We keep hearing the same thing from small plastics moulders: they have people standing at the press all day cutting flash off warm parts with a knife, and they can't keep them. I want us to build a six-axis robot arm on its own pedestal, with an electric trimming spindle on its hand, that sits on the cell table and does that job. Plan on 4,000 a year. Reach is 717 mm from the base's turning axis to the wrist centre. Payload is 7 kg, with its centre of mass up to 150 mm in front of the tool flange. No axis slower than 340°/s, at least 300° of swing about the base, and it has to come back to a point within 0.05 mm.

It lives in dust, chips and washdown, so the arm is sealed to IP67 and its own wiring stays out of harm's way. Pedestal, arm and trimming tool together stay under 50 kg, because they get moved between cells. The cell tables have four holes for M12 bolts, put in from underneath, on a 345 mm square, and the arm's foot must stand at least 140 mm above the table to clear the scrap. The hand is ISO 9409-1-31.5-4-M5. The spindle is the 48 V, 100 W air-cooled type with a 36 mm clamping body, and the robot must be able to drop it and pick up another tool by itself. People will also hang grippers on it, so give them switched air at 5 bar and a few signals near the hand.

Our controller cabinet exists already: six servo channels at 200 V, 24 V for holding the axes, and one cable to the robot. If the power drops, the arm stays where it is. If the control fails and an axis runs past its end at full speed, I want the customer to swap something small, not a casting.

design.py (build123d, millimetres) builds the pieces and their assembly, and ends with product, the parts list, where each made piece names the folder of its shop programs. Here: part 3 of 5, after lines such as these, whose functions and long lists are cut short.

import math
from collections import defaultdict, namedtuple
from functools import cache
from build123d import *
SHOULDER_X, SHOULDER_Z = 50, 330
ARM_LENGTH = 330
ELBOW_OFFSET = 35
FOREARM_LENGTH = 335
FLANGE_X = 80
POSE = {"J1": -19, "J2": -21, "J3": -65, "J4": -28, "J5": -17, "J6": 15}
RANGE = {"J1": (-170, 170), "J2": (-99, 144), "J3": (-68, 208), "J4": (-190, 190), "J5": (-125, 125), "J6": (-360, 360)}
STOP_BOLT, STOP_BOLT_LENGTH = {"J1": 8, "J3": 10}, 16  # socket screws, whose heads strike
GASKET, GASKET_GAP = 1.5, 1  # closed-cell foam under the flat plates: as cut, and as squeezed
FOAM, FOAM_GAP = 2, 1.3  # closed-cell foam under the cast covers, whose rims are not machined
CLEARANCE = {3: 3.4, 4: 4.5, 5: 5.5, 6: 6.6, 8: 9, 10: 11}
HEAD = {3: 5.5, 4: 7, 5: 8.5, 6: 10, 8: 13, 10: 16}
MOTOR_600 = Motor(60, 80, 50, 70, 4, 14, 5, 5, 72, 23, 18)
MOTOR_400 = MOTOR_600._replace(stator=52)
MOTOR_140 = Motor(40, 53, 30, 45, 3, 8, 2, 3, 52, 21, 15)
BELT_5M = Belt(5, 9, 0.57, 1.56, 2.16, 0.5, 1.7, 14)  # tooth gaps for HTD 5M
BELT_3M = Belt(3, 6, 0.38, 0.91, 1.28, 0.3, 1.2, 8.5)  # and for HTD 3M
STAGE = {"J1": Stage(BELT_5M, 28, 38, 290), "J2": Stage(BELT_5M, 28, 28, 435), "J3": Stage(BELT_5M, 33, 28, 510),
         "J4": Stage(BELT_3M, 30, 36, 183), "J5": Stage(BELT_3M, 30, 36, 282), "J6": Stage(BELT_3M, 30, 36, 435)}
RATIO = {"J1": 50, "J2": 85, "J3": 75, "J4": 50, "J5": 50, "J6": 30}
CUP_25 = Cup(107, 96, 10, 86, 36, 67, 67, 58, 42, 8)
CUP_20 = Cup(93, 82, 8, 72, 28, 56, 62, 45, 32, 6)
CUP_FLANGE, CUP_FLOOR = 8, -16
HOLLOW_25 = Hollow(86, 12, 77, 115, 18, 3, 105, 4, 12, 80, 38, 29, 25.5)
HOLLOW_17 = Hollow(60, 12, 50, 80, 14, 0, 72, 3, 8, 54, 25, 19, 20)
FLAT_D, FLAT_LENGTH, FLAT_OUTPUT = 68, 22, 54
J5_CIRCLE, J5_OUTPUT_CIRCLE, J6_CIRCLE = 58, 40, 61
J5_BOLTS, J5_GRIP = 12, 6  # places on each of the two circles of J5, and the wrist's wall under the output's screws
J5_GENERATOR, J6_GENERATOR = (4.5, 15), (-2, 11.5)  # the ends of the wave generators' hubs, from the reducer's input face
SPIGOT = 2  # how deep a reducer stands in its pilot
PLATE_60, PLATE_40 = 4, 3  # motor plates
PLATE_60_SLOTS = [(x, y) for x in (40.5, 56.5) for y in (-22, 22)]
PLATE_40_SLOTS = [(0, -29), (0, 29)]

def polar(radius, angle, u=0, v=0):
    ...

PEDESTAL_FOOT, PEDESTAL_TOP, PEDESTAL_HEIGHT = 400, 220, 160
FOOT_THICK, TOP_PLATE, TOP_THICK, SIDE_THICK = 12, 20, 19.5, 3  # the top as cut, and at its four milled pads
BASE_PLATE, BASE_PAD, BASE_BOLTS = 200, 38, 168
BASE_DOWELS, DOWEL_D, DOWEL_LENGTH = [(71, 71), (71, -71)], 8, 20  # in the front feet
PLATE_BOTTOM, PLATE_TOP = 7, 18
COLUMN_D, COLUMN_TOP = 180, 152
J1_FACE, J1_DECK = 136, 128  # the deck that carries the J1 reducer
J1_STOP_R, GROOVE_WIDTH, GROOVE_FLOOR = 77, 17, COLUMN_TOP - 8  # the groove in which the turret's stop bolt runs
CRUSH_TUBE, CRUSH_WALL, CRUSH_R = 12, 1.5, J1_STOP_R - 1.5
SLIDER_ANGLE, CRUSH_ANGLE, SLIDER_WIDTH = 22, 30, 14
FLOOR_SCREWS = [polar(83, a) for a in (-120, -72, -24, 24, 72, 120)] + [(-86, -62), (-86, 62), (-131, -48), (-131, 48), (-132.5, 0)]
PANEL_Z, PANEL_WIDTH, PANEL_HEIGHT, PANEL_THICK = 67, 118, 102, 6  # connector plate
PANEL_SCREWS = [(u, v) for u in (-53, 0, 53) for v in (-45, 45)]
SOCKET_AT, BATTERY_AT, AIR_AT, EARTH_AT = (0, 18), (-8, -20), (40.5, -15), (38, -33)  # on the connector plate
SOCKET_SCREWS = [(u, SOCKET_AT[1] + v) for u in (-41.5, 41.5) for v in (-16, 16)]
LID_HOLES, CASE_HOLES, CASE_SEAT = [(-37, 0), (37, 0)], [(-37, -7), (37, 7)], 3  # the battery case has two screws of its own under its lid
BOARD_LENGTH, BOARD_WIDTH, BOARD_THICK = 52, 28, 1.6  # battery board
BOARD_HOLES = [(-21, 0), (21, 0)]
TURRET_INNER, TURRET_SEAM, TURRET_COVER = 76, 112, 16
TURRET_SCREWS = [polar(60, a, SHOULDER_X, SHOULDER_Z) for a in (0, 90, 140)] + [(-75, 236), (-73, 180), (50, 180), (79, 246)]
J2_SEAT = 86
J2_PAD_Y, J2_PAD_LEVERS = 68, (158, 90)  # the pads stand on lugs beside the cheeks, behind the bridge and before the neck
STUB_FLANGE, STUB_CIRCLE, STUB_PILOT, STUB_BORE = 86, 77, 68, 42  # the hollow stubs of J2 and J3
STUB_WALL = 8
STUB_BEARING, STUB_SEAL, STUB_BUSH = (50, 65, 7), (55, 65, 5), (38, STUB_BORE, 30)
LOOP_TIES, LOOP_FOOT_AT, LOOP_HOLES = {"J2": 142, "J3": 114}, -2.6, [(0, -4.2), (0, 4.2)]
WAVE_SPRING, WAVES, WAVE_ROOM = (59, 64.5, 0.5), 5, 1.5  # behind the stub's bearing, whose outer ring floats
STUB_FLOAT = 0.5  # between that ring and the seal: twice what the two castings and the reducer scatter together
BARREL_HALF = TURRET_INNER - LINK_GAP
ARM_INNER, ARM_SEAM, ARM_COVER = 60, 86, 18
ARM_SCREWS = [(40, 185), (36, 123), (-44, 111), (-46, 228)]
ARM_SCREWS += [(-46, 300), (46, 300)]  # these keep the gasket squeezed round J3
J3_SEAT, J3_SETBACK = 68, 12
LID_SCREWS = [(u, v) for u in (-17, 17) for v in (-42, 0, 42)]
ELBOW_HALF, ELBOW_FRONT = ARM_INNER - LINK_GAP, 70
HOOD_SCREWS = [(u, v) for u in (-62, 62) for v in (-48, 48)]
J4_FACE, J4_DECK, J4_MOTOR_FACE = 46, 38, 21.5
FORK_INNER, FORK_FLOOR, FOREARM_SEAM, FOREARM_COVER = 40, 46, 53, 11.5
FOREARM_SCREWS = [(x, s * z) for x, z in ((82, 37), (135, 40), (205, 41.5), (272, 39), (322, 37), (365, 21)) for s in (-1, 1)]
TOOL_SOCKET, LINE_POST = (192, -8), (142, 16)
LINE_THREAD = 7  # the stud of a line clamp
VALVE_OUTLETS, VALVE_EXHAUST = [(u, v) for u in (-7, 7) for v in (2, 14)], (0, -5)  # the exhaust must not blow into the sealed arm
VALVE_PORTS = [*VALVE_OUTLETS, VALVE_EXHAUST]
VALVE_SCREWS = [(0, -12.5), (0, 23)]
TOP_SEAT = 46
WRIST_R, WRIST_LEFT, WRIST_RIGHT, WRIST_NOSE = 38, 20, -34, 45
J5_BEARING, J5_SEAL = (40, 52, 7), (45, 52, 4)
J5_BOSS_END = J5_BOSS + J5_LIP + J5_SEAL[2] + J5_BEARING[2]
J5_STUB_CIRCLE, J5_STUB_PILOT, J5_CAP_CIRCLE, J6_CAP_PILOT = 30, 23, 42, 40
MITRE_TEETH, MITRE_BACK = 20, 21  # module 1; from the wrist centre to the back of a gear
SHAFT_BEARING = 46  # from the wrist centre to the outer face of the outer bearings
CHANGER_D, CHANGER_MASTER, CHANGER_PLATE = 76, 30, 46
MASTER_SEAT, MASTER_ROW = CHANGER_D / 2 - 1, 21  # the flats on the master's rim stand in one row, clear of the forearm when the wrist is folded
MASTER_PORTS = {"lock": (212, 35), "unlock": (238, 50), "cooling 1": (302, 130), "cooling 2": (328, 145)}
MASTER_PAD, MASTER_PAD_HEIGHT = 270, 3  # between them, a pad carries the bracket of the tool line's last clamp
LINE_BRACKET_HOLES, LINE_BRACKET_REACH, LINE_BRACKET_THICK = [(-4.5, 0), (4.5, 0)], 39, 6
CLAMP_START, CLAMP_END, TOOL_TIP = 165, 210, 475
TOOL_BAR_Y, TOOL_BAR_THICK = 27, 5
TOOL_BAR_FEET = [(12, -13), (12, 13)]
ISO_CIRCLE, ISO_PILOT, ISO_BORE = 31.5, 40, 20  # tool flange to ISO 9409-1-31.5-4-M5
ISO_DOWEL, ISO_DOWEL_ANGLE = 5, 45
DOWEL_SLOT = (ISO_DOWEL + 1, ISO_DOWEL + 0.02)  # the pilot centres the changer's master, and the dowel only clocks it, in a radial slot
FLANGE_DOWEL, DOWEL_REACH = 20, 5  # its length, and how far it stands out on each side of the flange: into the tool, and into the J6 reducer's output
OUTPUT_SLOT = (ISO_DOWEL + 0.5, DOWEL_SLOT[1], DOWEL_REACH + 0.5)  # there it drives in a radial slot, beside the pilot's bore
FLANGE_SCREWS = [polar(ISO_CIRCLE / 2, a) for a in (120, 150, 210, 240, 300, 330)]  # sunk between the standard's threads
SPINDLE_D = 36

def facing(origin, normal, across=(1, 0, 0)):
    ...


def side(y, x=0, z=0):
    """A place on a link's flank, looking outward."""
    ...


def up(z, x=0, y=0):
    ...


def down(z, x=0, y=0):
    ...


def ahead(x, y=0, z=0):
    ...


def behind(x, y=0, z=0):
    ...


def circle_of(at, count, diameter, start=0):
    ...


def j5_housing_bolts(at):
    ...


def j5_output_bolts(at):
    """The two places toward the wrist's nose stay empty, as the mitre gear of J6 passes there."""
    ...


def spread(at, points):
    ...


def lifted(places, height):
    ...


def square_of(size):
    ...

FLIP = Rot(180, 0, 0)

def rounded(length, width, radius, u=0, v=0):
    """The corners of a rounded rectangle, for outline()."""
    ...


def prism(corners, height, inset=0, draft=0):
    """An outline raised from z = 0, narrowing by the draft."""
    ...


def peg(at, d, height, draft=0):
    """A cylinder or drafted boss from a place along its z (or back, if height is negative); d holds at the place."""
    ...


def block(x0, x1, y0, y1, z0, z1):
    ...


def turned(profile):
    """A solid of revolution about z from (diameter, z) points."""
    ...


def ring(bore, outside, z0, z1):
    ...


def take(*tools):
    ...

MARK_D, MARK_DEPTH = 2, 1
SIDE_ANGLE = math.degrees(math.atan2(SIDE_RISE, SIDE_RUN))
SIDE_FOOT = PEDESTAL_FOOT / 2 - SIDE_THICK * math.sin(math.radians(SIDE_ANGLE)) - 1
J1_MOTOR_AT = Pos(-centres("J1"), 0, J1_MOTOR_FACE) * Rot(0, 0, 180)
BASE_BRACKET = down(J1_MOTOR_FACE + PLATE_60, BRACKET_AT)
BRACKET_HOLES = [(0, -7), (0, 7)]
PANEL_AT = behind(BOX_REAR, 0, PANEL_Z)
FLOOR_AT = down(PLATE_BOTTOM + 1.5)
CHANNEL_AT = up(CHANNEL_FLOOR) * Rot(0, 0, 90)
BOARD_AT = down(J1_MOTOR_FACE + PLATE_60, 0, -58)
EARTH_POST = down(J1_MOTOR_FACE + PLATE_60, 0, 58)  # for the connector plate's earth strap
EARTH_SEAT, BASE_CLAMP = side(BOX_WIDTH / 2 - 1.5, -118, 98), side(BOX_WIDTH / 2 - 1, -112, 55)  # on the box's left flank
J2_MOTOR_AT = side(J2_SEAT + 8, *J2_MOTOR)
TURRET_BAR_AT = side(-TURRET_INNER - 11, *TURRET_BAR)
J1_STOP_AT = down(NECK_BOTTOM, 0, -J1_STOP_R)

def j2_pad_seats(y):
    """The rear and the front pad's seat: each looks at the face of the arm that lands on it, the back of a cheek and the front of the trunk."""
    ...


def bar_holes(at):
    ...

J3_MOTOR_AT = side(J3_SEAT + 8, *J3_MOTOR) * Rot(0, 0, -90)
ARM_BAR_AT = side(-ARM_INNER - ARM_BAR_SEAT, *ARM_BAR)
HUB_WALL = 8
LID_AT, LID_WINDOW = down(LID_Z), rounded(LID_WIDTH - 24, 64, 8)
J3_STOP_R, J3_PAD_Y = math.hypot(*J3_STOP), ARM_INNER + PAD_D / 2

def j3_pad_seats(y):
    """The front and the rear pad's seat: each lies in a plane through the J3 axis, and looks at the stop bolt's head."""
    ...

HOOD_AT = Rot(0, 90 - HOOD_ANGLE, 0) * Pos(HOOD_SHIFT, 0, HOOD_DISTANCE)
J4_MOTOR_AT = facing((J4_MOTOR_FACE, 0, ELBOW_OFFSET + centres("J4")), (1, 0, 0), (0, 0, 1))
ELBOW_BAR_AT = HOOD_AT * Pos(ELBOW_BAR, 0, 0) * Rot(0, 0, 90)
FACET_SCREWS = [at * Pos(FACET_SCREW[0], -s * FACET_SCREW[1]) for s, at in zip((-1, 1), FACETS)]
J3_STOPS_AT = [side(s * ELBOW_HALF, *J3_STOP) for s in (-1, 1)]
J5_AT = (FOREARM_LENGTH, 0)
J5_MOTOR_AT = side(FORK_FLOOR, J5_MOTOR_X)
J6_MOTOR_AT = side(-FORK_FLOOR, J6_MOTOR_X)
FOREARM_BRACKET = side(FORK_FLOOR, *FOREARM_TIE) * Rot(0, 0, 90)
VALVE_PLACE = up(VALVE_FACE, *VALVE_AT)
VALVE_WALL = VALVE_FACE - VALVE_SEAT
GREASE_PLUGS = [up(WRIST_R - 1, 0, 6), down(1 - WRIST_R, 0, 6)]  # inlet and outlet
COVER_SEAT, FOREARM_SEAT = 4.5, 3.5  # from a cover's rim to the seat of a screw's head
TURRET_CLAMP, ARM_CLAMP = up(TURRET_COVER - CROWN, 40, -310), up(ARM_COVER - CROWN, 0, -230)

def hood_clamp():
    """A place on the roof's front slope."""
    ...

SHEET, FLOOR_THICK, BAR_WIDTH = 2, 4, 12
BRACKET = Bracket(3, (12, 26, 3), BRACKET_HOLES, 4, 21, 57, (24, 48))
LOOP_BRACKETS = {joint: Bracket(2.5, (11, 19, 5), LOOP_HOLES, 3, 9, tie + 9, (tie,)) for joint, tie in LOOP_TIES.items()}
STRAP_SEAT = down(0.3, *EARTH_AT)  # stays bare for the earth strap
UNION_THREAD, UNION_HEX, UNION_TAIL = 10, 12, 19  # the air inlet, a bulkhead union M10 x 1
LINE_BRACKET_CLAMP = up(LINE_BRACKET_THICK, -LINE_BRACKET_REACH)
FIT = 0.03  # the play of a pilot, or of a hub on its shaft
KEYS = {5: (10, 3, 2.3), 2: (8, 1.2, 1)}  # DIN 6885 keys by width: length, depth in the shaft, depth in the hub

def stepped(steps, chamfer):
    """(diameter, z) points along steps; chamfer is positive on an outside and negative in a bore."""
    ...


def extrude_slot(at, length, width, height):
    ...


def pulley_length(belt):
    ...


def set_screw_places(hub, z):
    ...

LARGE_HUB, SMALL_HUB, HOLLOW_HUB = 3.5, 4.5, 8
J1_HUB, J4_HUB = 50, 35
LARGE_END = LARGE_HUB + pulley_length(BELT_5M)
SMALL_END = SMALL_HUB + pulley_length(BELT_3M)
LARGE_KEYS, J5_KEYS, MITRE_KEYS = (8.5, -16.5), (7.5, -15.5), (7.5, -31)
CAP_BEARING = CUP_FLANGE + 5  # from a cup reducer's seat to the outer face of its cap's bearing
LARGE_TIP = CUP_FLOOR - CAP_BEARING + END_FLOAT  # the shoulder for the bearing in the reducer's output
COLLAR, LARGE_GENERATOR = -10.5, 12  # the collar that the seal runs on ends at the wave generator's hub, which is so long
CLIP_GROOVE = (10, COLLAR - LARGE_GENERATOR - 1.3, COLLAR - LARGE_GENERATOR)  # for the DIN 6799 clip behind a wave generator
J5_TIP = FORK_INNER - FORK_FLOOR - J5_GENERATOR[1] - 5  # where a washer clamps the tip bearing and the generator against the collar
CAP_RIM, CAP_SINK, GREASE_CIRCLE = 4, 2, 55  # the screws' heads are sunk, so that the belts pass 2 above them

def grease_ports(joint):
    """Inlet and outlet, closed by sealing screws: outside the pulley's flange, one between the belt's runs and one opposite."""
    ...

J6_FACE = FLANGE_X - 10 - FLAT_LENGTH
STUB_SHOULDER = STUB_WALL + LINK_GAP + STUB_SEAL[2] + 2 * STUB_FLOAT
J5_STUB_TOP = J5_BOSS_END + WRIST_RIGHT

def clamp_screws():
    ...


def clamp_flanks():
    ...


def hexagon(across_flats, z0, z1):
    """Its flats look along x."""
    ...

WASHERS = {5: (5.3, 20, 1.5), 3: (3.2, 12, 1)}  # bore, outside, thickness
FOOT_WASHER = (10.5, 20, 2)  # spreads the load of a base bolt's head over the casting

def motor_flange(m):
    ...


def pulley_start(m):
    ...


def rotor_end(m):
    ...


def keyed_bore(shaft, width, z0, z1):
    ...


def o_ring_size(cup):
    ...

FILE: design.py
def cup_housing(cup):
    front, groove = 3 - cup.reach, o_ring_size(cup)
    with BuildPart() as housing:
        add(turned([(cup.output + 0.2, front), (cup.body - 1, front), (cup.body, front + 0.5), (cup.body, 0), (cup.flange, 0), (cup.flange, CUP_FLANGE),
                    (groove + 3.8, CUP_FLANGE), (groove + 3.8, CUP_FLANGE - 1.2), (groove - 0.4, CUP_FLANGE - 1.2), (groove - 0.4, CUP_FLANGE),
                    (cup.pilot, CUP_FLANGE), (cup.pilot, 4.5), (cup.mouth - 3.8, 4.5), (cup.mouth - 3.8, -6), (cup.mouth, -6), (cup.mouth, -17), (cup.output + 0.2, -17)]))
        take(*[peg(at, CLEARANCE[5], CUP_FLANGE) for at in circle_of(up(0), cup.bolts, cup.circle)])
    return housing.part


def cup_output(cup):
    """The flexible cup on the crossed-roller bearing's inner ring, with a seat for the input shaft's tip bearing."""
    wall, floor = cup.mouth - 4, CUP_FLOOR
    with BuildPart() as output:
        add(turned([(0, -cup.reach), (cup.output, -cup.reach), (cup.output, floor - 0.5), (wall, floor - 0.5), (wall, 5), (wall - 1.5, 5), (wall - 1.5, floor + 0.5),
                    (16, floor + 0.5), (16, floor - 5), (13, floor - 5), (13, floor - 6), (0, floor - 6)]))
        take(*[peg(at, cup.thread, -1.5 * cup.thread - 1) for at in circle_of(down(-cup.reach), 8, cup.output_circle)])
    return output.part


def cup_generator(cup):
    top = CAP_BEARING + COLLAR
    end = top - LARGE_GENERATOR
    with BuildPart() as generator:
        add(turned([(0, end), (24, end), (24, -3), (cup.mouth - 5.7, -3), (cup.mouth - 5.7, 5), (35, 5), (35, top), (0, top)]))
        take(*keyed_bore(14, 5, end, top))
    return generator.part


# A hollow reducer in three parts: z = 0 is the fixed ring's face, and the output looks to +z.
def hollow_fixed(u):
    top = u.fixed_h + u.ring_h - 5
    with BuildPart() as fixed:
        add(turned([(u.shaft + 4.2, 0), (u.fixed, 0), (u.fixed, top), (u.fixed - 18, top), (u.fixed - 18, 3), (u.shaft + 4.2, 3)]))
        take(*[peg(at, u.thread, -9) for at in circle_of(down(0), u.bolts, u.fixed_circle, 180 / u.bolts)])
    return fixed.part


def hollow_output(u):
    """The ring's skirt carries the seal's track on past the lip; the screws' heads lie in it."""
    top, foot, holes = u.fixed_h + u.ring_h, u.fixed_h - u.skirt, circle_of(up(u.fixed_h), u.bolts, u.ring_circle, 180 / u.bolts)
    with BuildPart() as output:
        add(turned([(u.fixed + 0.2, foot), (u.ring - 1, foot), (u.ring, foot + 0.5), (u.ring, top), (u.pilot, top), (u.pilot, top + SPIGOT), (u.bore, top + SPIGOT), (u.bore, top - 1), (u.shaft + 0.2, top - 1),
                    (u.shaft + 0.2, top - 3.8), (u.fixed - 20, top - 3.8), (u.fixed - 20, 4), (u.fixed - 18.2, 4), (u.fixed - 18.2, top - 4.8), (u.fixed + 0.2, top - 4.8)]))
        take(*[peg(at, CLEARANCE[u.thread], u.ring_h) for at in holes], *[peg(at, HEAD[u.thread] + 0.5, -u.skirt) for at in holes if u.skirt])
    return output.part


SHAFT_FLAT = 0.5


def hollow_input(u, belt):
    """With two flats for the pulley's set screws."""
    top, shoulder = u.fixed_h + u.ring_h - 1.5, pulley_length(belt) + HOLLOW_HUB - u.tail
    with BuildPart() as shaft:
        add(turned([(u.bore, -u.tail), (u.shaft, -u.tail), (u.shaft, shoulder), (u.shaft + 4, shoulder), (u.shaft + 4, 4), (u.fixed - 20.2, 4), (u.fixed - 20.2, 12), (u.shaft, 12), (u.shaft, top), (u.bore, top)]))
        take(*[at * block(-6, 6, -3, 3, -SHAFT_FLAT, 1) for at in set_screw_places(u.shaft, shoulder - HOLLOW_HUB / 2)])
    return shaft.part


# A flat reducer in three parts: z = 0 is the input's face, and the output looks to +z.
def flat_housing(unit, holes, hole, depth, marks=()):
    front, bore = FLAT_LENGTH - 3, unit.spline + 0.2
    with BuildPart() as housing:
        add(turned([(unit.mouth, 0), (FLAT_D, 0), (FLAT_D, front - 0.5), (FLAT_D - 1, front), (FLAT_OUTPUT + 0.2, front), (FLAT_OUTPUT + 0.2, 12), (bore, 12), (bore, 1.6), (unit.mouth, 1.6)]))
        take(*[peg(at, hole, depth) for at in holes], *[peg(up(front, *at), MARK_D, -MARK_DEPTH) for at in marks])
    return housing.part


J5_OUTPUT_HOLES, J6_OUTPUT_HOLES = j5_output_bolts(up(FLAT_LENGTH)), spread(up(FLAT_LENGTH), FLANGE_SCREWS)
J6_OUTPUT_SLOT = extrude_slot(Rot(0, 0, ISO_DOWEL_ANGLE) * down(FLAT_LENGTH, ISO_CIRCLE / 2), *OUTPUT_SLOT)


def flat_output(unit, holes, *centre):
    with BuildPart() as output:
        add(turned([(0, FLAT_LENGTH), (FLAT_OUTPUT, FLAT_LENGTH), (FLAT_OUTPUT, 12.2), (unit.spline, 12.2), (unit.spline, 2), (unit.spline - 1.6, 2), (unit.spline - 1.6, 14.5), (0, 14.5)]))
        take(*[peg(at, 3, -6.5) for at in holes], *centre)
    return output.part


def flat_generator(unit, z0, z1):
    """The hub's ends bear on a collar, a bearing's inner ring or a washer; where the hub begins inside the cam, a recess takes the cap's nose."""
    cam = unit.spline - 1.8
    near = [(24, z0), (24, 2)] if z0 > 2 else [(12.5, z0), (12.5, 2)]
    with BuildPart() as generator:
        add(turned([(0, z0), *near, (cam, 2), (cam, 8), (16, 8), (16, 11), (12.5, 11), (12.5, z1), (0, z1)]))
        take(*keyed_bore(8, 2, z0, z1))
    return generator.part


def mitre_gear():
    """Module 1, with its cone's apex at the origin and its hub toward +z; a keyway drives it, and a set screw holds it where its backlash is set."""
    pitch, cone = MITRE_TEETH / 2, MITRE_TEETH / math.sqrt(2)
    base = cone * math.cos(math.radians(20))
    involute = lambda r: math.tan(a := math.acos(min(base / r, 1))) - a
    half = lambda r: (math.pi / 4 + 0.05) / cone - involute(cone) + involute(r)
    flank = [(r * math.cos(half(r)) - cone, r * math.sin(half(r))) for r in (cone + h for h in (-1.25, -0.8, -0.4, 0, 0.4, 0.8, 1.3))]
    gap = flank + [(h, -w) for h, w in flank[::-1]]
    section = lambda f: Wire.make_polygon([Vector(pitch + h * math.sqrt(0.5), w, pitch - h * math.sqrt(0.5)) * f for h, w in gap])
    cutter = Solid.make_loft([section(0.6), section(1.1)], ruled=True)
    with BuildPart() as gear:
        add(turned([(8 + FIT, 8), (12.2, 8), (15, 6.5), (21.4, 9.3), (18, 11), (18, 12.5), (16, 12.5), (16, MITRE_BACK - 0.5), (10.5, MITRE_BACK - 0.5), (10.5, MITRE_BACK), (8 + FIT, MITRE_BACK)]))
        take(*[Rot(0, 0, 360 * k / MITRE_TEETH) * cutter for k in range(MITRE_TEETH)], peg(MITRE_SCREW, 3, -5), keyed_bore(8, 2, 6, MITRE_BACK)[1])
    return gear.part


MITRE_SCREW = Rot(0, 0, 90) * ahead(8, 0, 17)


def panel_socket():
    """A heavy-duty bulkhead housing of size 10B with its insert; z = 0 is the plate's face."""
    with BuildPart() as socket:
        add([prism(rounded(93, 43, 4), 4), prism(rounded(73, 43, 4), 20), up(-12) * prism(rounded(64, 33, 2), 12)])
        add([block(s * 37.5 - 1, s * 37.5 + 1, -8, 8, 10, 34) for s in (-1, 1)])  # the locking lever's cheeks
        take(*[peg(at, CLEARANCE[4], 4) for at in spread(Pos(0, -SOCKET_AT[1]), SOCKET_SCREWS)])
    return socket.part


PLUG_LENGTH = 84


def cable_plug():
    with BuildPart() as plug:
        add([up(20) * prism(rounded(73, 43, 5), 44, draft=3), turned([(0, 64), (26, 64), (26, 70), (22, 70), (22, 72), (25, 72), (25, 80), (20, PLUG_LENGTH), (0, PLUG_LENGTH)])])
    return plug.part


CELL_BAY, CELL_PITCH = 14.8, 15.4
CELLS = [(CELL_PITCH * (k - 1.5), 0) for k in range(4)]


def battery_case():
    with BuildPart() as case:
        add([prism(rounded(82, 24, 4), 5), up(-46) * prism(rounded(64, 19, 2), 46)])
        take(*[peg(at, CELL_BAY, 50.3) for at in spread(up(-44.3), CELLS)], *[peg(at, CLEARANCE[3], 5) for at in spread(up(0), LID_HOLES + CASE_HOLES)])
        take(*[peg(at, 6, 5) for at in spread(up(CASE_SEAT), CASE_HOLES)])
    return case.part


def battery_lid():
    with BuildPart() as lid:
        add(up(5) * prism(rounded(82, 24, 4), 3))
        take(*[peg(at, CELL_BAY, 1) for at in spread(up(5), CELLS)], *[peg(at, CLEARANCE[3], 3) for at in spread(up(5), LID_HOLES)])
    return lid.part


def aa_cell():
    return turned([(0, 0), (14.3, 0), (14.3, 49.1), (5.1, 49.1), (5.1, 50.3), (0, 50.3)])


def air_inlet():
    """A collet for 4 mm tube at each end; z = 0 is the face under its hexagon."""
    with BuildPart() as union:
        add([turned([(0, -UNION_TAIL), (8, -UNION_TAIL), (8, -16), (UNION_THREAD, -16), (UNION_THREAD, 7), (8, 7), (8, 10), (0, 10)]), hexagon(UNION_HEX, 0, 6)])
        take(turned([(0, -UNION_TAIL), (4, -UNION_TAIL), (4, -6), (2.5, -6), (2.5, -3), (4, -3), (4, 10), (0, 10)]))
    return union.part


def valve_block():
    """Two double solenoid valves on a manifold; z = 0 is its top."""
    with BuildPart() as valves:
        add(block(-14, 14, -16, 26, -16, 0))
        take(*[peg(at, 3, -7) for at in spread(up(0), VALVE_SCREWS)], *[peg(at, 3.5, -6) for at in spread(up(0), VALVE_PORTS)], block(10.8, 14, 10.5, 19.5, -11, -6.5))
    return valves.part


def silencer():
    return turned([(3, -4), (5, -4), (5, 0), (7.5, 0), (7.5, 3), (6, 4), (0, 4), (0, 2.5), (3, 2.5)])


def tool_socket():
    """An M12 panel socket with an M16 thread, under its screwed cap; the harness plugs into its back."""
    return turned([(0, -10), (16, -10), (16, 0), (30, 0), (30, 3), (24, 3), (24, 6), (32, 6), (32, 17), (28, 20), (0, 20)]) - block(-2.3, 2.3, -5.8, 5.8, -10, -6.8)


LINE_D, LINE_EYES = 12.5, {"Line clamp": 16, "Low line clamp": 10}


def line_clamp(eye):
    with BuildPart() as clamp:
        add([peg(up(0), 6, -LINE_THREAD), peg(up(0), 14, eye - 7), facing((0, -7, eye), (0, 1, 0)) * ring(LINE_D, LINE_D + 4, 0, 14)])
    return clamp.part


# The tool: z = 0 is the tool flange's face, z runs out along the spindle, and y is the flange's up.
def on_master(angle):
    """A seat on the master's rim; its x points back at the wrist."""
    return Rot(0, 0, angle) * facing((MASTER_SEAT, 0, MASTER_ROW), (1, 0, 0), (0, 0, -1))


MASTER_PAD_AT = on_master(MASTER_PAD) * up(MASTER_PAD_HEIGHT)
MASTER_PORTS_AT = [on_master(angle) * Rot(0, 0, swivel) for angle, swivel in MASTER_PORTS.values()]


def changer_master():
    with BuildPart() as master:
        add(turned([(ISO_PILOT, -2.5), (CHANGER_D - 4, -2.5), (CHANGER_D, 0), (CHANGER_D, CHANGER_MASTER), (0, CHANGER_MASTER), (0, 0), (ISO_PILOT, 0)]))
        bolts = circle_of(up(0), 4, ISO_CIRCLE)
        take(*[peg(at, CLEARANCE[5], 12) for at in bolts], *[peg(at, 9.5, 20) for at in lifted(bolts, 12)])
        take(extrude_slot(Rot(0, 0, ISO_DOWEL_ANGLE) * Pos(ISO_CIRCLE / 2), *DOWEL_SLOT, 6))
        add(MASTER_PAD_AT * block(-9, 9, -8, 8, -2 * MASTER_PAD_HEIGHT, 0))
        take(*[peg(at, 4, -8) for at in spread(MASTER_PAD_AT, LINE_BRACKET_HOLES)], *[peg(at, d, depth) for at in MASTER_PORTS_AT for d, depth in ((9, 2), (5, -6))])
    return master.part


def changer_plate():
    with BuildPart() as plate:
        add(peg(up(CHANGER_MASTER), 86, CHANGER_PLATE - CHANGER_MASTER) & block(-50, 50, -CHANGER_D / 2, CHANGER_D / 2, 0, 50))
        take(*[peg(at, 9.5, 50) for at in circle_of(up(0), 4, ISO_CIRCLE)])
        take(*[peg(up(CHANGER_PLATE, s * u, v), 5, -10) for s in (-1, 1) for u, v in TOOL_BAR_FEET])
    return plate.part


def changer_module(z0, z1, *knobs):
    """One half of the electric contacts on the changer's side."""
    with BuildPart() as module:
        add(block(-25, 25, CHANGER_D / 2, CHANGER_D / 2 + 18, z0, z1))
        chamfer(module.edges().filter_by(Axis.Z).group_by(Axis.Y)[-1], 3)
        for z in knobs:
            add(peg(facing((0, CHANGER_D / 2 + 18, z), (0, 1, 0)), 12, 5))
    return module.part


FITTING_MOUTH = (0, 13, 10)


def air_fitting():
    """A swivel push-in elbow M5; it stands on z = 0, and the tube comes from +y."""
    _, reach, height = FITTING_MOUTH
    with BuildPart() as fitting:
        add([peg(up(0), 5, -3.5), hexagon(7, 0, 4), peg(up(4), 6, height - 4), peg(side(reach, 0, height), 8.2, -reach - 4)])
        take(peg(up(-3.5), 2.5, height + 3.5), peg(side(reach, 0, height), 4, -reach - 2))
    return fitting.part


def air_elbow():
    """A swivel push-in elbow on the tool plate's rim; x points out of the plate."""
    return peg(ahead(0), 10, 7).fuse(turned([(0, -7), (12, -7), (12, 14), (9, 14), (9, 18), (0, 18)]).moved(Pos(12, 0, 0)))


def spindle_motor():
    return turned([(0, 88), (28, 88), (34, 92), (34, CLAMP_START - 5), (0, CLAMP_START - 5)])


def spindle_body():
    steps = [(SPINDLE_D, CLAMP_START - 5, CLAMP_END), (56, CLAMP_END, 222), (53, 222, 225), (56, 225, 252), (58, 252, 265), (28, 265, 280), (24, 280, 338),
             (46, 338, 348), (18, 348, 386), (23, 386, 426), (18, 426, 452)]
    return turned([(0, CLAMP_START - 5), *stepped(steps, 1), (8, 463), (0, 463)])


def cutter():
    return turned([(0, 463), (5, 463), (5, 467), (0.6, TOOL_TIP), (0, TOOL_TIP)])


# ================================================================ Where the pieces sit, and their order
BASE = Pos(0, 0, PEDESTAL_HEIGHT)
TURRET = BASE * Rot(0, 0, POSE["J1"])
ARM = TURRET * Pos(SHOULDER_X, 0, SHOULDER_Z) * Rot(0, POSE["J2"], 0)
ELBOW = ARM * Pos(0, 0, ARM_LENGTH) * Rot(0, -POSE["J3"], 0)
FOREARM = ELBOW * Pos(0, 0, ELBOW_OFFSET) * Rot(-POSE["J4"], 0, 0)
WRIST = FOREARM * Pos(FOREARM_LENGTH, 0, 0) * Rot(0, -POSE["J5"], 0)
FLANGE = WRIST * Pos(FLANGE_X, 0, 0) * Rot(-POSE["J6"], 0, 0)
TOOL = FLANGE * ahead(0)

PLACES, BODIES = defaultdict(list), defaultdict(list)
JOINS, JOINTS, COUPLES, ORDER, MOTORS, UNITS = [], [], [], [], {}, {}
BEARINGS = {"688": (8, 16, 5), "6803": (17, 26, 5), "6808": J5_BEARING, "6810": STUB_BEARING}
MOTOR_NAMES = {MOTOR_600: "600 W", MOTOR_400: "400 W", MOTOR_140: "140 W"}
MOTOR_PARTS = ("Stator", "Rotor", "Brake", "Encoder")


def point(at, x=0, y=0, z=0):
    return [round(v, 3) for v in (at * Pos(x, y, z)).position]


def way(at, x=0, y=0, z=1):
    return [round(v, 6) for v in ((at * Pos(x, y, z)).position - at.position).normalized()]


def fit(piece, body, *places):
    """Adds copies of a piece to a body, and gives their names."""
    names = [f"{piece}-{len(PLACES[piece]) + k + 1}" for k in range(len(places))]
    PLACES[piece] += places
    BODIES[body] += names
    return names


def put(names, at=None, travel=30):
    """A step of the order: the copies come in along the z of the place."""
    return {"put": names} if at is None else {"put": names, "from": way(at), "travel": travel}


def led(names, at, *moves):
    """A step of the order with several moves, from the place outward, each along the axes of at."""
    return {"put": names, "path": [[round(b - a, 3) for a, b in zip(point(at), point(at, *move))] for move in moves]}


def screws(kind, thread, length, body, places):
    # Every screw but those of the earth leads is set with thread locker, which also seals the threads that go through a wall
    return put(fit(f"{kind} M{thread}x{length}", body, *places), places[0], length + 2)


def group(name, *steps):
    """Builds a sub-assembly aside, and gives what stands for it in a later step."""
    ORDER.append({"group": name, "steps": list(steps)})
    return [f"@{name}"]


def join(kind, *pairs):
    JOINS.extend([a, b, kind] for a, b in pairs)


def bearing(size, at, shaft, shaft_body, housing, housing_body, floats=False):
    inner, outer = fit(f"Bearing {size} inner ring", shaft_body, at) + fit(f"Bearing {size} outer ring", housing_body, at)
    join("press", (inner, shaft), *([] if floats else [(outer, housing)]))  # the outer ring is a push fit in an H7 seat, greased if it floats, else set with retaining compound
    return [inner, outer]


def hinge(name, on, moves, at, **more):
    JOINTS.append({"name": name, "type": "hinge", "on": on, "moves": moves, "at": point(at), "axis": way(at), **more})


def end_screw(body, at, large):
    """The washer and screw that hold a pulley or a wave generator on its shaft."""
    thread = (MOTOR_400 if large else MOTOR_140).end
    return [put(fit(f"Wide washer M{thread}", body, at), at, 10), screws("Button screw", thread, 2 * thread, body, [at * up(WASHERS[thread][2])])]


def motor_unit(joint, m, body, at, turn):
    """A motor on its plate, with its pulley."""
    large, rotor, own = m.flange == 60, f"{joint} rotor", at * Rot(0, 0, turn)
    unit = [fit(f"{part} {MOTOR_NAMES[m]}", rotor if part == "Rotor" else body, own)[0] for part in MOTOR_PARTS]
    pulley = fit("J3 motor pulley" if joint == "J3" else "Motor pulley 5M" if large else "Motor pulley 3M", rotor, own * up(pulley_start(m)))
    MOTORS[joint] = {"motor": m, "at": own, "parts": unit, "pulley": pulley[0]}
    hinge(rotor, body, rotor, own)
    return group(f"{joint} motor", put(unit), put(fit(f"Motor plate {m.flange}", body, at), at, 25),
                 screws("Screw", m.thread, motor_flange(m) + (PLATE_60 if large else PLATE_40), body, circle_of(own * down(-motor_flange(m)), 4, m.circle, 45)),
                 put(pulley, at, 15), *end_screw(rotor, own * up(rotor_end(m)), large))


def belt(joint, body, axis, pulley, drive):
    """The belt from a joint's motor to the pulley on the axis given."""
    motor = MOTORS[joint]
    normal = Vector(way(motor["at"]))
    start = (motor["at"] * up(STAGE[joint].belt.plane)).position
    centre = axis.position + normal * (start - axis.position).dot(normal)
    name = fit(f"{joint} belt", body, facing(centre, normal, start - centre))
    COUPLES.append({"follows": f"{joint} rotor", "drive": drive, "between": [motor["pulley"], pulley], "belt": name[0]})
    return {"put": name, "in_place": "wound"}


def reducer(joint, kind, body, at, link, link_at):
    """The three parts of a strain-wave unit: on the link before the joint, on the one after it, and its input."""
    # Its flanges, like those of the caps and stubs, are bedded on anaerobic sealant
    unit = fit(f"{joint} reducer {kind}", body, at) + fit(f"{joint} reducer output", link, link_at) + fit(f"{joint} wave generator", f"{joint} input", at)
    hinge(f"{joint} input", body, f"{joint} input", at)
    COUPLES.append({"follows": f"{joint} input", "drive": joint, "ratio": RATIO[joint] * TURNS_AGAINST[joint], "between": [unit[2], unit[1]], "unit": True})
    return unit


def key_on(width, body, shaft_at, shaft, z):
    at = shaft_at * facing((shaft / 2 - KEYS[width][1], 0, z), (1, 0, 0), (0, 0, 1))
    return put(fit(f"Key {width}", body, at), at, 8)


def lip(name, body, at, housing, way_in=None, travel=10):
    """A shaft seal whose back lies on the place."""
    seal = fit(f"{name} seal", body, at)
    join("press", (seal[0], housing))
    return put(seal, way_in or at, travel)


def hollow_joint(joint, u, belt_kind, hub, thread, body, at, link, link_at, length):
    """The steps that bolt a hollow reducer, with its cable tube and pulley, to the link that it carries."""
    tube = fit(f"{joint} cable tube", link, link_at * up(u.fixed_h + u.ring_h + SPIGOT))
    unit = reducer(joint, "ring", body, at, link, link_at)
    pulley_at = at * up(-u.tail)
    UNITS[joint] = fit(f"{joint} pulley", f"{joint} input", pulley_at)[0]
    grubs = [pulley_at * p * up(u.shaft / 2 - SHAFT_FLAT - hub / 2 + thread + 2) for p in set_screw_places(hub, pulley_length(belt_kind) + HOLLOW_HUB / 2)]
    return [put(tube, at * FLIP, 15), put(unit, at * FLIP, 70),
            screws("Screw", u.thread, length, link, circle_of(link_at * down(u.fixed_h), u.bolts, u.ring_circle, 180 / u.bolts)),
            put([UNITS[joint]], at * FLIP, 30), *[screws("Set screw", thread, thread + 2, f"{joint} input", [p]) for p in grubs]]


def forked_joint(joint, cup, body, axis, seat, inner, link, link_at, hub, length):
    """J2 and J3: the reducer and its input on the left, the hollow stub on the right. axis: the joint's centre."""
    at, stub_at, drive = axis * side(seat), axis * side(-inner - STUB_WALL), f"{joint} input"
    shaft_at = at * up(CAP_BEARING)
    unit = reducer(joint, "housing", body, at, link, link_at * side(seat))
    stub, cap, shaft = fit("Hollow stub", body, stub_at)[0], fit(f"{joint} cap", body, at * up(CUP_FLANGE))[0], fit("Input shaft", drive, shaft_at)[0]
    UNITS[joint] = fit("Input pulley 5M", drive, shaft_at)[0]
    bush = fit("Cable bush", body, stub_at * up(4))
    join("press", (bush[0], stub))
    stub_group = group(f"{joint} stub", put([stub]), put(bush, stub_at, 32))
    cap_group = group(f"{joint} input", put([cap]), put(bearing("6803", shaft_at * up(-5), shaft, drive, cap, body), at * FLIP, 12),
                      lip("Large input", body, shaft_at * up(-5), cap, at * FLIP), put([shaft], at * FLIP, 30),
                      *[key_on(5, drive, shaft_at, 14, z) for z in LARGE_KEYS], put(unit[2:], at * FLIP, 30),
                      put(fit("E-clip", drive, shaft_at * up(CLIP_GROOVE[1] + 0.05)), shaft_at * behind(0), 45),
                      put(bearing("688", shaft_at * up(LARGE_TIP - 5), shaft, drive, unit[1], link), at * FLIP, 10))
    output = circle_of(link_at * side(seat - cup.reach - HUB_WALL) * FLIP, 8, cup.output_circle)
    loop_at = link_at * side(seat - cup.reach - HUB_WALL, LOOP_FOOT_AT) * FLIP
    # Only the reducer locates the link. Spring, bearing and seal go in through the cheek's bore; a draw bolt through the stub then pulls the inner ring onto its shoulder
    bearing_at = stub_at * up(-STUB_SHOULDER - STUB_BEARING[2])
    return [put(unit[:2], at, 60), screws("Screw", cup.thread, length, link, output),
            put(fit("Wave spring", link, bearing_at * up(-WAVE_ROOM)), stub_at, 55), put(bearing("6810", bearing_at, stub, body, hub, link, floats=True), stub_at, 55),
            lip("Stub", link, bearing_at * up(STUB_BEARING[2] + STUB_FLOAT + STUB_SEAL[2]), hub, travel=45),
            put(stub_group, stub_at, 55), screws("Screw", 4, 12, body, circle_of(stub_at * up(4), 6, STUB_CIRCLE, 30)),
            put(fit(f"{joint} loop bracket", link, loop_at), stub_at, 150), screws("Button screw", 3, 8, link, spread(loop_at * up(LOOP_BRACKETS[joint].thick), LOOP_HOLES)),
            put(fit(f"{joint} O-ring", body, at * up(CUP_FLANGE - 0.45)), at, 35), put(cap_group, at, 55),
            screws("Screw", 5, 18, body, circle_of(at * up(CUP_FLANGE + CAP_RIM - CAP_SINK), cup.bolts, cup.circle)),
            screws("Grease screw", 3, 6, body, [at * up(CUP_FLANGE) * port for port in grease_ports(joint)]),
            put([UNITS[joint]], at, 25), *end_screw(drive, shaft_at * up(LARGE_END), True)]


def covered(name, gasket_name, body, at, points, thread, length, seat=COVER_SEAT, flipped=False):
    """A cast cover on its foam gasket; a gasket serves the other side turned over."""
    sealing = fit(gasket_name, body, at * up(FOAM) * FLIP if flipped else at)
    places = spread(at * up(FOAM_GAP + seat), [(u, -v) for u, v in points] if flipped else points)
    return [put(sealing, at, 25), put(fit(name, body, at * up(FOAM_GAP)), at, 30), screws("Cover screw", thread, length, body, places)]


def plated(name, gasket_name, body, at, points, kind, length, thickness, fittings=()):
    """A flat plate on its foam gasket, which grips the spacers; the fittings go onto the plate before."""
    plate = fit(name, body, at * up(GASKET_GAP))
    sealing, spacers = fit(gasket_name, body, at), fit("Gasket spacer", body, *spread(at, points))
    join("press", *[(spacer, sealing[0]) for spacer in spacers])
    return [put(group(gasket_name.lower(), put(sealing), put(spacers, at, 8)), at, 25), put(group(name.lower(), put(plate), *fittings) if fittings else plate, at, 30),
            screws(kind, 4, length, body, spread(at * up(GASKET_GAP + thickness), points))]


def tie_bar(body, at):
    name = fit("Tie bar", body, at)
    return [put(name, at, 30), screws("Button screw", 4, 8, body, bar_holes(at * up(SHEET)))]


LUG, LOCK_WASHER = 1, (4.3, 8, 0.5)
BONDED_SEALS = {4: (4.1, 7.2, 1), UNION_THREAD: (10.2, 14, 1)}  # steel washers with a rubber lip, by their thread


def earth_screw(at):
    """It presses a ring terminal onto bare metal, under a toothed washer."""
    return [put(fit("Toothed washer", "base", at * up(LUG)), at, 8), screws("Button screw", 4, 8, "base", [at * up(LUG + LOCK_WASHER[2])])]


def sealed(thread, at):
    """The step that lays a bonded seal on the connector plate, and the place on top of it."""
    return put(fit(f"Bonded seal M{thread}", "base", at), at, 8), at * up(BONDED_SEALS[thread][2])


def stop_bolt(joint, body, at):
    return screws("Stop bolt", STOP_BOLT[joint], STOP_BOLT_LENGTH, body, [at])


def glued(piece, body, host, places, travel):
    names = fit(piece, body, *places)
    join("glue", *[(name, host) for name in names])
    return [put([name], at, travel) for name, at in zip(names, places)]


# A strain-wave output turns against its input: -1 where the input's hinge points the way of the joint's.
TURNS_AGAINST = {"J1": -1, "J2": -1, "J3": 1, "J4": 1, "J5": -1, "J6": 1}
for joint, on, moves, at in (("J1", "base", "turret", BASE), ("J2", "turret", "upper arm", ARM * Rot(-90, 0, 0)), ("J3", "upper arm", "elbow", ELBOW * Rot(90, 0, 0)),
                             ("J4", "elbow", "forearm", FOREARM * behind(0)), ("J5", "forearm", "wrist", WRIST * Rot(90, 0, 0)), ("J6", "wrist", "flange", FLANGE * behind(0))):
    hinge(joint, on, moves, at, range=[end - POSE[joint] for end in RANGE[joint]])

# Pedestal: welded all round, then faced, drilled and coated; two dowels bring the robot back to its place
foot = fit("Pedestal foot", "base", Pos())
walls = fit("Pedestal side", "base", *[Rot(0, 0, a) * Pos(0, -SIDE_FOOT, FOOT_THICK) * Rot(SIDE_ANGLE, 0, 0) for a in (0, 90, 180, 270)])
top = fit("Pedestal top", "base", up(PEDESTAL_HEIGHT - TOP_THICK))
dowels = fit("Base dowel", "base", *spread(BASE * up(-DOWEL_LENGTH / 2), BASE_DOWELS))
join("press", *[(pin, top[0]) for pin in dowels])
join("weld", *[(wall, other) for k, wall in enumerate(walls) for other in (foot[0], top[0], walls[k - 1])])
pedestal = group("pedestal", put(foot), *[put([wall], at, 40) for wall, at in zip(walls, PLACES["Pedestal side"])], put(top, BASE, 30), put(dowels, BASE, 12))

# J1: the turret goes onto the base with its reducer, and is bolted from below
turret = group("turret", put(fit("Turret", "turret", TURRET)), stop_bolt("J1", "turret", TURRET * J1_STOP_AT),
               *glued("Stop pad", "turret", "Turret-1", [TURRET * at for y in (-J2_PAD_Y, J2_PAD_Y) for at in j2_pad_seats(y)], 8),
               *hollow_joint("J1", HOLLOW_25, BELT_5M, J1_HUB, 4, "base", BASE * up(J1_FACE), "turret", TURRET * up(J1_FACE), 25))
motor = motor_unit("J1", MOTOR_400, "base", BASE * J1_MOTOR_AT, 90)
panel_at = BASE * PANEL_AT * up(GASKET_GAP + PANEL_THICK)
socket_at, battery_at = panel_at * Pos(*SOCKET_AT), panel_at * Pos(*BATTERY_AT)
# Slider and crush tubes lie on a dab of silicone, which keeps them from rattling and gives way in an overrun
tubes = [BASE * CHANNEL_AT * Rot(0, 0, s * (SLIDER_ANGLE + CRUSH_ANGLE + 0.3) / 2) * Pos(CRUSH_R, 0, CRUSH_TUBE / 2) for s in (-1, 1)]
ORDER += [put(fit("Base", "base", BASE)), lip("J1", "base", BASE * up(COLUMN_TOP), "Base-1"),
          *glued("Stop slider", "base", "Base-1", [BASE * CHANNEL_AT * Pos(J1_STOP_R)], 25), *glued("Crush tube", "base", "Base-1", tubes, 25), put(turret, BASE, 60),
          screws("Screw", 4, 16, "base", circle_of(BASE * down(J1_DECK), HOLLOW_25.bolts, HOLLOW_25.fixed_circle, 15)),
          led(motor, BASE, (0, 0, -35), (25, 0, 0), (0, 0, -105)), screws("Button screw", 5, 10, "base", spread(BASE * J1_MOTOR_AT * FLIP, PLATE_60_SLOTS)),
          belt("J1", "base", BASE, UNITS["J1"], "J1 input"),
          put(fit("Tie bracket", "base", BASE * BASE_BRACKET), BASE * FLIP, 110),
          screws("Button screw", 4, 8, "base", spread(BASE * BASE_BRACKET * up(BRACKET.thick), BRACKET_HOLES)),
          put(fit("Battery board", "base", BASE * BOARD_AT), BASE * FLIP, 110),
          screws("Button screw", 3, 8, "base", spread(BASE * BOARD_AT * up(BOARD_THICK), BOARD_HOLES)),
          *earth_screw(BASE * EARTH_POST), *earth_screw(BASE * EARTH_SEAT)]

# J2
arm = group("upper arm", put(fit("Upper arm", "upper arm", ARM)), lip("J2", "upper arm", ARM * side(BARREL_HALF), "Upper arm-1"),
            *glued("Stop pad", "upper arm", "Upper arm-1", [ARM * at for y in (-J3_PAD_Y, J3_PAD_Y) for at in j3_pad_seats(y)], 8))
motor = motor_unit("J2", MOTOR_600, "turret", TURRET * J2_MOTOR_AT, 0)
shoulder = TURRET * Pos(SHOULDER_X, 0, SHOULDER_Z)
steps = forked_joint("J2", CUP_25, "turret", shoulder, J2_SEAT, TURRET_INNER, "upper arm", ARM, "Upper arm-1", 20)
ORDER += [put(arm, ARM, 150), *steps, put(motor, TURRET * J2_MOTOR_AT, 140),
          screws("Button screw", 5, 10, "turret", spread(TURRET * J2_MOTOR_AT * up(PLATE_60), PLATE_60_SLOTS)),
          belt("J2", "turret", shoulder, UNITS["J2"], "J2 input"), *tie_bar("turret", TURRET * TURRET_BAR_AT)]

# J3
elbow = group("elbow", put(fit("Elbow", "elbow", ELBOW)), lip("J3", "elbow", ELBOW * side(ELBOW_HALF), "Elbow-1"),
              lip("J4", "elbow", ELBOW * ahead(ELBOW_FRONT, 0, ELBOW_OFFSET), "Elbow-1"), *[screws("Button screw", 5, 10, "elbow", [ELBOW * at]) for at in FACET_SCREWS],
              *[stop_bolt("J3", "elbow", ELBOW * at) for at in J3_STOPS_AT])
motor = motor_unit("J3", MOTOR_400, "upper arm", ARM * J3_MOTOR_AT, 180)
steps = forked_joint("J3", CUP_20, "upper arm", ARM * up(ARM_LENGTH), J3_SEAT, ARM_INNER, "elbow", ELBOW, "Elbow-1", 16)
# The elbow comes in slanting from the front, so that its stop bolts run along their tracks
ORDER += [put(elbow, ARM * Rot(0, 45, 0), 130), *steps, put(motor, ARM * J3_MOTOR_AT, 115),
          screws("Button screw", 5, 10, "upper arm", spread(ARM * J3_MOTOR_AT * up(PLATE_60), PLATE_60_SLOTS)),
          belt("J3", "upper arm", ELBOW, UNITS["J3"], "J3 input"), *tie_bar("upper arm", ARM * ARM_BAR_AT)]


def mitre_cartridge(name, housing, body, at, sealed=False):
    """A mitre gear on its shaft in two bearings, sealed where it leads to a belt; at: the wrist's centre, looking out along the shaft."""
    shaft_at = at * up(SHAFT_BEARING)
    shaft, gear = fit("Mitre shaft", body, shaft_at)[0], fit("Mitre gear", body, at)
    inner, outer = (bearing("688", at * up(z), shaft, body, housing, "wrist") for z in (MITRE_BACK, SHAFT_BEARING - 5))
    seal = [lip("Small input", "wrist", shaft_at * up(-5), housing, at * FLIP, 25)] if sealed else []
    return gear[0], group(name, put([housing]), put(outer, at * FLIP, 30), *seal, put([shaft], at * FLIP, 45), put(inner, at * FLIP, 20),
                          *[key_on(2, body, shaft_at, 8, z) for z in MITRE_KEYS], put(gear, at * FLIP, 16), screws("Set screw", 3, 4, body, [at * MITRE_SCREW]))


# J6 and the wrist
nose, right = WRIST * ahead(0), WRIST * side(-1) * up(-1) * Rot(0, 0, 180 / MITRE_TEETH)
gear_6, cap_6 = mitre_cartridge("J6 input", fit("J6 cap", "wrist", nose * up(WRIST_NOSE))[0], "J6 input", nose)
gear_5, stub_5 = mitre_cartridge("J5 stub", fit("J5 stub", "wrist", WRIST * side(WRIST_RIGHT))[0], "J6 pinion", right, sealed=True)
hinge("J6 pinion", "wrist", "J6 pinion", right)
unit_6 = reducer("J6", "housing", "wrist", nose * up(J6_FACE), "flange", TOOL * up(J6_FACE - FLANGE_X))
COUPLES.append({"follows": "J6 pinion", "drive": "J6 input", "ratio": -1, "between": [gear_5, gear_6]})
j5_at = FOREARM * side(FORK_INNER, *J5_AT) * FLIP
unit_5 = reducer("J5", "housing", "forearm", j5_at, "wrist", WRIST * side(FORK_INNER) * FLIP)
cap_at = FOREARM * side(FORK_FLOOR, *J5_AT)
cap, shaft = fit("J5 cap", "forearm", cap_at)[0], fit("J5 shaft", "J5 input", cap_at)[0]
# The tip bearing and the flange's dowel are pressed in on the bench, while an anvil still reaches the back of the reducer's output and of the flange
reducer_5 = group("J5 reducer", put(unit_5[1:2]), put(bearing("688", cap_at * up(J5_TIP), shaft, "J5 input", unit_5[1], "wrist"), j5_at, 10),
                  put(unit_5[2:], j5_at * FLIP, 18), put(unit_5[:1], j5_at * FLIP, 25))
flange = group("tool flange", put(fit("Tool flange", "flange", TOOL * up(-10))), put(fit("Flange dowel", "flange", TOOL * up(DOWEL_REACH - FLANGE_DOWEL, *polar(ISO_CIRCLE / 2, ISO_DOWEL_ANGLE))), TOOL, FLANGE_DOWEL))
join("press", ("Flange dowel-1", "Tool flange-1"))
wrist = group("wrist", put(reducer_5), put(fit("Wrist", "wrist", WRIST), j5_at, 30),
              screws("Screw", 3, 12, "wrist", j5_output_bolts(WRIST * side(WRIST_LEFT - SPIGOT - J5_GRIP) * FLIP)),
              put(cap_6, nose, 45), put(unit_6[2:], nose, 18), *end_screw("J6 input", nose * up(J6_FACE + J6_GENERATOR[1]), False), put(unit_6[:2], nose, 25),
              screws("Screw", 3, 30, "wrist", circle_of(nose * up(J6_FACE + FLAT_LENGTH - 3), 6, J6_CIRCLE, 30)),
              put(flange, nose, 10), screws("Screw", 3, 10, "flange", spread(TOOL * up(-6), FLANGE_SCREWS)),
              *[screws("Grease screw", 4, 6, "wrist", [WRIST * at]) for at in GREASE_PLUGS])

# J5 and the forearm
cap_5 = group("J5 input", put([cap]), put(bearing("688", cap_at * up(-5), shaft, "J5 input", cap, "forearm"), cap_at * FLIP, 12),
              lip("Small input", "forearm", cap_at * up(-5), cap, cap_at * FLIP), put([shaft], cap_at * FLIP, 26), *[key_on(2, "J5 input", cap_at, 8, z) for z in J5_KEYS])
motor_5 = motor_unit("J5", MOTOR_140, "forearm", FOREARM * J5_MOTOR_AT, 180)
motor_6 = motor_unit("J6", MOTOR_140, "forearm", FOREARM * J6_MOTOR_AT, 180)
pulley_5, pulley_6 = fit("Input pulley 3M", "J5 input", cap_at), fit("Input pulley 3M", "J6 pinion", right * up(SHAFT_BEARING))
valve_at, bracket_at = FOREARM * VALVE_PLACE * up(-VALVE_WALL), FOREARM * FOREARM_BRACKET
forearm = group("forearm", put(fit("Forearm", "forearm", FOREARM)), put(wrist, FOREARM * ahead(0), 90),
                put(cap_5, cap_at, 35), screws("Button screw", 3, 6, "forearm", circle_of(cap_at * up(2), 3, J5_CAP_CIRCLE, 30)),
                screws("Screw", 3, 12, "forearm", j5_housing_bolts(cap_at)), *end_screw("J5 input", cap_at * down(J5_TIP), False),
                put(stub_5, right, 50), screws("Screw", 3, 20, "wrist", circle_of(WRIST * side(WRIST_RIGHT) * up(J5_STUB_TOP - 3.5), 6, J5_STUB_CIRCLE)),
                lip("J5", "forearm", right * up(J5_BOSS_END - J5_BEARING[2]), "Forearm-1", travel=25),
                put(bearing("6808", right * up(J5_BOSS_END - J5_BEARING[2]), "J5 stub-1", "wrist", "Forearm-1", "forearm"), right, 25),
                put(pulley_5, cap_at, 16), *end_screw("J5 input", cap_at * up(SMALL_END), False),
                put(pulley_6, right, 16), *end_screw("J6 pinion", right * up(SHAFT_BEARING + SMALL_END), False),
                led(fit("Valve block", "forearm", valve_at), FOREARM, (0, 0, -12), (0, 80, 0)),
                screws("Button screw", 3, 12, "forearm", spread(FOREARM * VALVE_PLACE, VALVE_SCREWS)),
                screws("Port plug", 5, 5, "forearm", spread(FOREARM * VALVE_PLACE, VALVE_OUTLETS)), put(fit("Silencer", "forearm", FOREARM * VALVE_PLACE * Pos(*VALVE_EXHAUST)), FOREARM, 8),
                put(fit("Tie bracket", "forearm", bracket_at * up(BRACKET.thick) * FLIP), bracket_at, 65),
                screws("Button screw", 4, 8, "forearm", spread(bracket_at * up(BRACKET.thick), BRACKET_HOLES)),
                put(fit("Tool socket", "forearm", FOREARM * up(TOP_SEAT, *TOOL_SOCKET)), FOREARM, 15),
                put(motor_5, cap_at, 100), screws("Button screw", 4, 8, "forearm", spread(FOREARM * J5_MOTOR_AT * up(PLATE_40), PLATE_40_SLOTS)),
                put(motor_6, right, 100), screws("Button screw", 4, 8, "forearm", spread(FOREARM * J6_MOTOR_AT * up(PLATE_40), PLATE_40_SLOTS)),
                belt("J5", "forearm", cap_at, pulley_5[0], "J5 input"), belt("J6", "forearm", cap_at, pulley_6[0], "J6 pinion"),
                *hollow_joint("J4", HOLLOW_17, BELT_3M, J4_HUB, 3, "elbow", ELBOW * ahead(J4_FACE, 0, ELBOW_OFFSET), "forearm", FOREARM * ahead(J4_FACE), 20),
                *[step for s in (-1, 1) for step in covered("Forearm cover", "Forearm gasket", "forearm", FOREARM * side(s * FOREARM_SEAM), FOREARM_SCREWS, 3, 10, FOREARM_SEAT)])

# J4: the forearm goes into the elbow, and is bolted from behind; the belt goes onto its pulley first, and the motor's pulley enters it
motor = motor_unit("J4", MOTOR_140, "elbow", ELBOW * J4_MOTOR_AT, 90)
ORDER += [put(forearm, FOREARM * ahead(0), 55),
          screws("Screw", 3, 16, "elbow", circle_of(ELBOW * behind(J4_DECK, 0, ELBOW_OFFSET), HOLLOW_17.bolts, HOLLOW_17.fixed_circle, 22.5)),
          put(belt("J4", "elbow", FOREARM, UNITS["J4"], "J4 input")["put"], ELBOW * behind(0), 110),
          put(motor, ELBOW * behind(0), 110), screws("Button screw", 4, 8, "elbow", spread(ELBOW * J4_MOTOR_AT * FLIP, PLATE_40_SLOTS)), *tie_bar("elbow", ELBOW * ELBOW_BAR_AT)]

# The connector plate, with its earth stud, the air inlet, the robot socket and the cells; the stud is a screw that is sealed under its head, outside
strap_at = panel_at * up(-PANEL_THICK) * STRAP_SEAT
(stud_seal, stud_at), (inlet_seal, inlet_at) = sealed(4, panel_at * Pos(*EARTH_AT)), sealed(UNION_THREAD, panel_at * Pos(*AIR_AT))
fittings = [stud_seal, screws("Screw", 4, 16, "base", [stud_at]), put(fit("Toothed washer", "base", strap_at * up(LUG)), strap_at, 12),
            put(fit("Nut M4", "base", strap_at * up(LUG + LOCK_WASHER[2])), strap_at, 12),
            inlet_seal, put(fit("Air inlet", "base", inlet_at), panel_at, 25), put(fit("Air inlet nut", "base", panel_at * down(-PANEL_THICK, *AIR_AT)), strap_at, 16)]
ORDER += [*plated("Connector plate", "Panel gasket", "base", BASE * PANEL_AT, PANEL_SCREWS, "Screw", 12, PANEL_THICK, fittings),
          put(fit("Robot socket", "base", socket_at) + fit("Cable plug", "base", socket_at), panel_at, 20),
          screws("Screw", 4, 10, "base", spread(panel_at * up(4), SOCKET_SCREWS)),
          put(fit("Battery case", "base", battery_at), panel_at, 55), screws("Button screw", 3, 8, "base", spread(battery_at * up(CASE_SEAT), CASE_HOLES)),
          put(fit("Cell", "base", *spread(battery_at * up(-44.3), CELLS)), panel_at, 55),
          put(fit("Battery lid", "base", battery_at), panel_at, 10), screws("Screw", 3, 12, "base", spread(battery_at * up(8), LID_HOLES))]

# Covers
ORDER += plated("Floor plate", "Floor gasket", "base", BASE * FLOOR_AT, FLOOR_SCREWS, "Button screw", 10, FLOOR_THICK)
ORDER += plated("Barrel lid", "Lid gasket", "upper arm", ARM * LID_AT, LID_SCREWS, "Button screw", 8, SHEET)
for hand, s in (("right", -1), ("left", 1)):
    ORDER += covered(f"Turret cover {hand}", "Turret gasket", "turret", TURRET * side(s * TURRET_SEAM), TURRET_SCREWS, 4, 12, flipped=s > 0)
    ORDER += covered(f"Arm cover {hand}", "Arm gasket", "upper arm", ARM * side(s * ARM_SEAM), ARM_SCREWS, 4, 12, flipped=s > 0)
ORDER += covered("Elbow hood", "Hood gasket", "elbow", ELBOW * HOOD_AT, HOOD_SCREWS, 4, 12)

# Onto the pedestal
ORDER += [put(pedestal, BASE * FLIP, 30),
          *[led(fit(piece, "base", BASE * up(z, u, v)), BASE, (0, 0, 40), (u, v, 0))
            for piece, z in (("Foot washer", PLATE_TOP - 1), ("Cover screw M10x35", PLATE_TOP - 1 + FOOT_WASHER[2])) for u, v in square_of(BASE_BOLTS)]]

# The tool; the changer is drawn locked, and the cutter, which turns in the spindle's own bearings, as one with it
bars = [TOOL * up(CHANGER_PLATE) * Rot(0, 0, a) for a in (0, 180)]
clamp_at, pad_at = TOOL * up(CLAMP_START), TOOL * MASTER_PAD_AT
elbows = [TOOL * Rot(0, 0, a) * Pos(43, 0, (CHANGER_MASTER + CHANGER_PLATE) / 2) for a in (0, 180)]
spindle = group("spindle", put(fit("Spindle", "flange", TOOL) + fit("Spindle motor", "flange", TOOL) + fit("Cutter", "flange", TOOL)),
                put(fit("Spindle clamp", "flange", clamp_at), TOOL * FLIP, 130), screws("Cover screw", 4, 25, "flange", [clamp_at * p for p in clamp_screws()]))
join("clamp", ("Spindle clamp-1", "Spindle-1"))
ORDER += [put(fit("Changer master", "flange", TOOL) + fit("Changer plate", "flange", TOOL) + fit("Master module", "flange", TOOL) + fit("Tool module", "flange", TOOL)
              + fit("Air elbow", "flange", *elbows), TOOL, 15),
          *[put(fit("Air fitting", "flange", TOOL * at), TOOL * at, 8) for at in MASTER_PORTS_AT],
          put(fit("Line bracket", "flange", pad_at), pad_at, 10), screws("Button screw", 4, 12, "flange", spread(pad_at * up(LINE_BRACKET_THICK), LINE_BRACKET_HOLES)),
          screws("Screw", 5, 20, "flange", circle_of(TOOL * up(12), 4, ISO_CIRCLE)), put(fit("Tool bar", "flange", *bars), TOOL, 10),
          screws("Screw", 5, 12, "flange", [p for at in bars for p in spread(at * up(TOOL_BAR_THICK), TOOL_BAR_FEET)]),
          put(spindle, TOOL, 130), *[screws("Button screw", 4, 10, "flange", lifted([clamp_at * p for p in clamp_flanks()[k:k + 2]], TOOL_BAR_THICK)) for k in (0, 2)]]
# The tool line climbs the robot's left side through hinged clamps, along their y
LINE_CLAMPS = {"forearm": ("Line clamp", "forearm", FOREARM * up(TOP_SEAT - 1, *LINE_POST) * Rot(0, 0, 210)),
               "hood": ("Low line clamp", "elbow", ELBOW * HOOD_AT * up(FOAM_GAP) * hood_clamp() * Rot(0, 0, -30)),
               "arm": ("Low line clamp", "upper arm", ARM * side(ARM_SEAM + FOAM_GAP) * ARM_CLAMP * Rot(0, 0, 180)),
               "turret": ("Low line clamp", "turret", TURRET * side(TURRET_SEAM + FOAM_GAP) * TURRET_CLAMP * Rot(0, 0, 180)),
               "base": ("Low line clamp", "base", BASE * BASE_CLAMP * Rot(0, 0, -90)),
               "master": ("Low line clamp", "flange", pad_at * LINE_BRACKET_CLAMP * Rot(0, 0, 90))}
line_clamps = {name: fit(*clamp) for name, clamp in LINE_CLAMPS.items()}
ORDER += [put(line_clamps[name], at, 12) for name, (_, _, at) in LINE_CLAMPS.items()]


# ================================================================ Wiring
# Rails, all from the controller through the robot socket:
#   motors J1 to J6    200 V three-phase from the six-axis amplifier; 4, 2.8 and 1.3 A rated, three times that at peak; U, V, W and PE
#   brakes J1 to J6    24 V from the amplifier's brake outputs, 0.3 A each; they close when a stop button drops the contactors
#   encoders J1 to J6  5 V, 0.1 A each; serial data on a screened pair, whose drain wire runs from the encoder's case to the controller's earth;
#                      6 V back-up from the cells through the battery board, where the cells' minus meets the six 0 V leads
#   tool               24 V, 0.7 A, six inputs on the tool socket, four valve outputs of 0.05 A; air at 5 bar in a 4 mm hose
# The earth lead lands on the base's casting, and a strap bonds the connector plate to it.
# Through the tool line, from the cell's cabinet: 48 V, 2.1 A for the spindle, 24 V for the changer's switches, and air to lock, unlock and cool.
# The breaker, fuses, stop buttons, contactors and amplifiers are in the cabinets, which are left out, like the fence that keeps hands from the links and the cutter.
def led_through(frame, *points):
    return [point(frame, *p) for p in points]


def plug(on, by, frame, at, out, row=None, **more):
    return {"on": on, "by": by, "at": point(frame, *at), "out": way(frame, *out), **({"row": way(frame, *row)} if row else {}), **more}
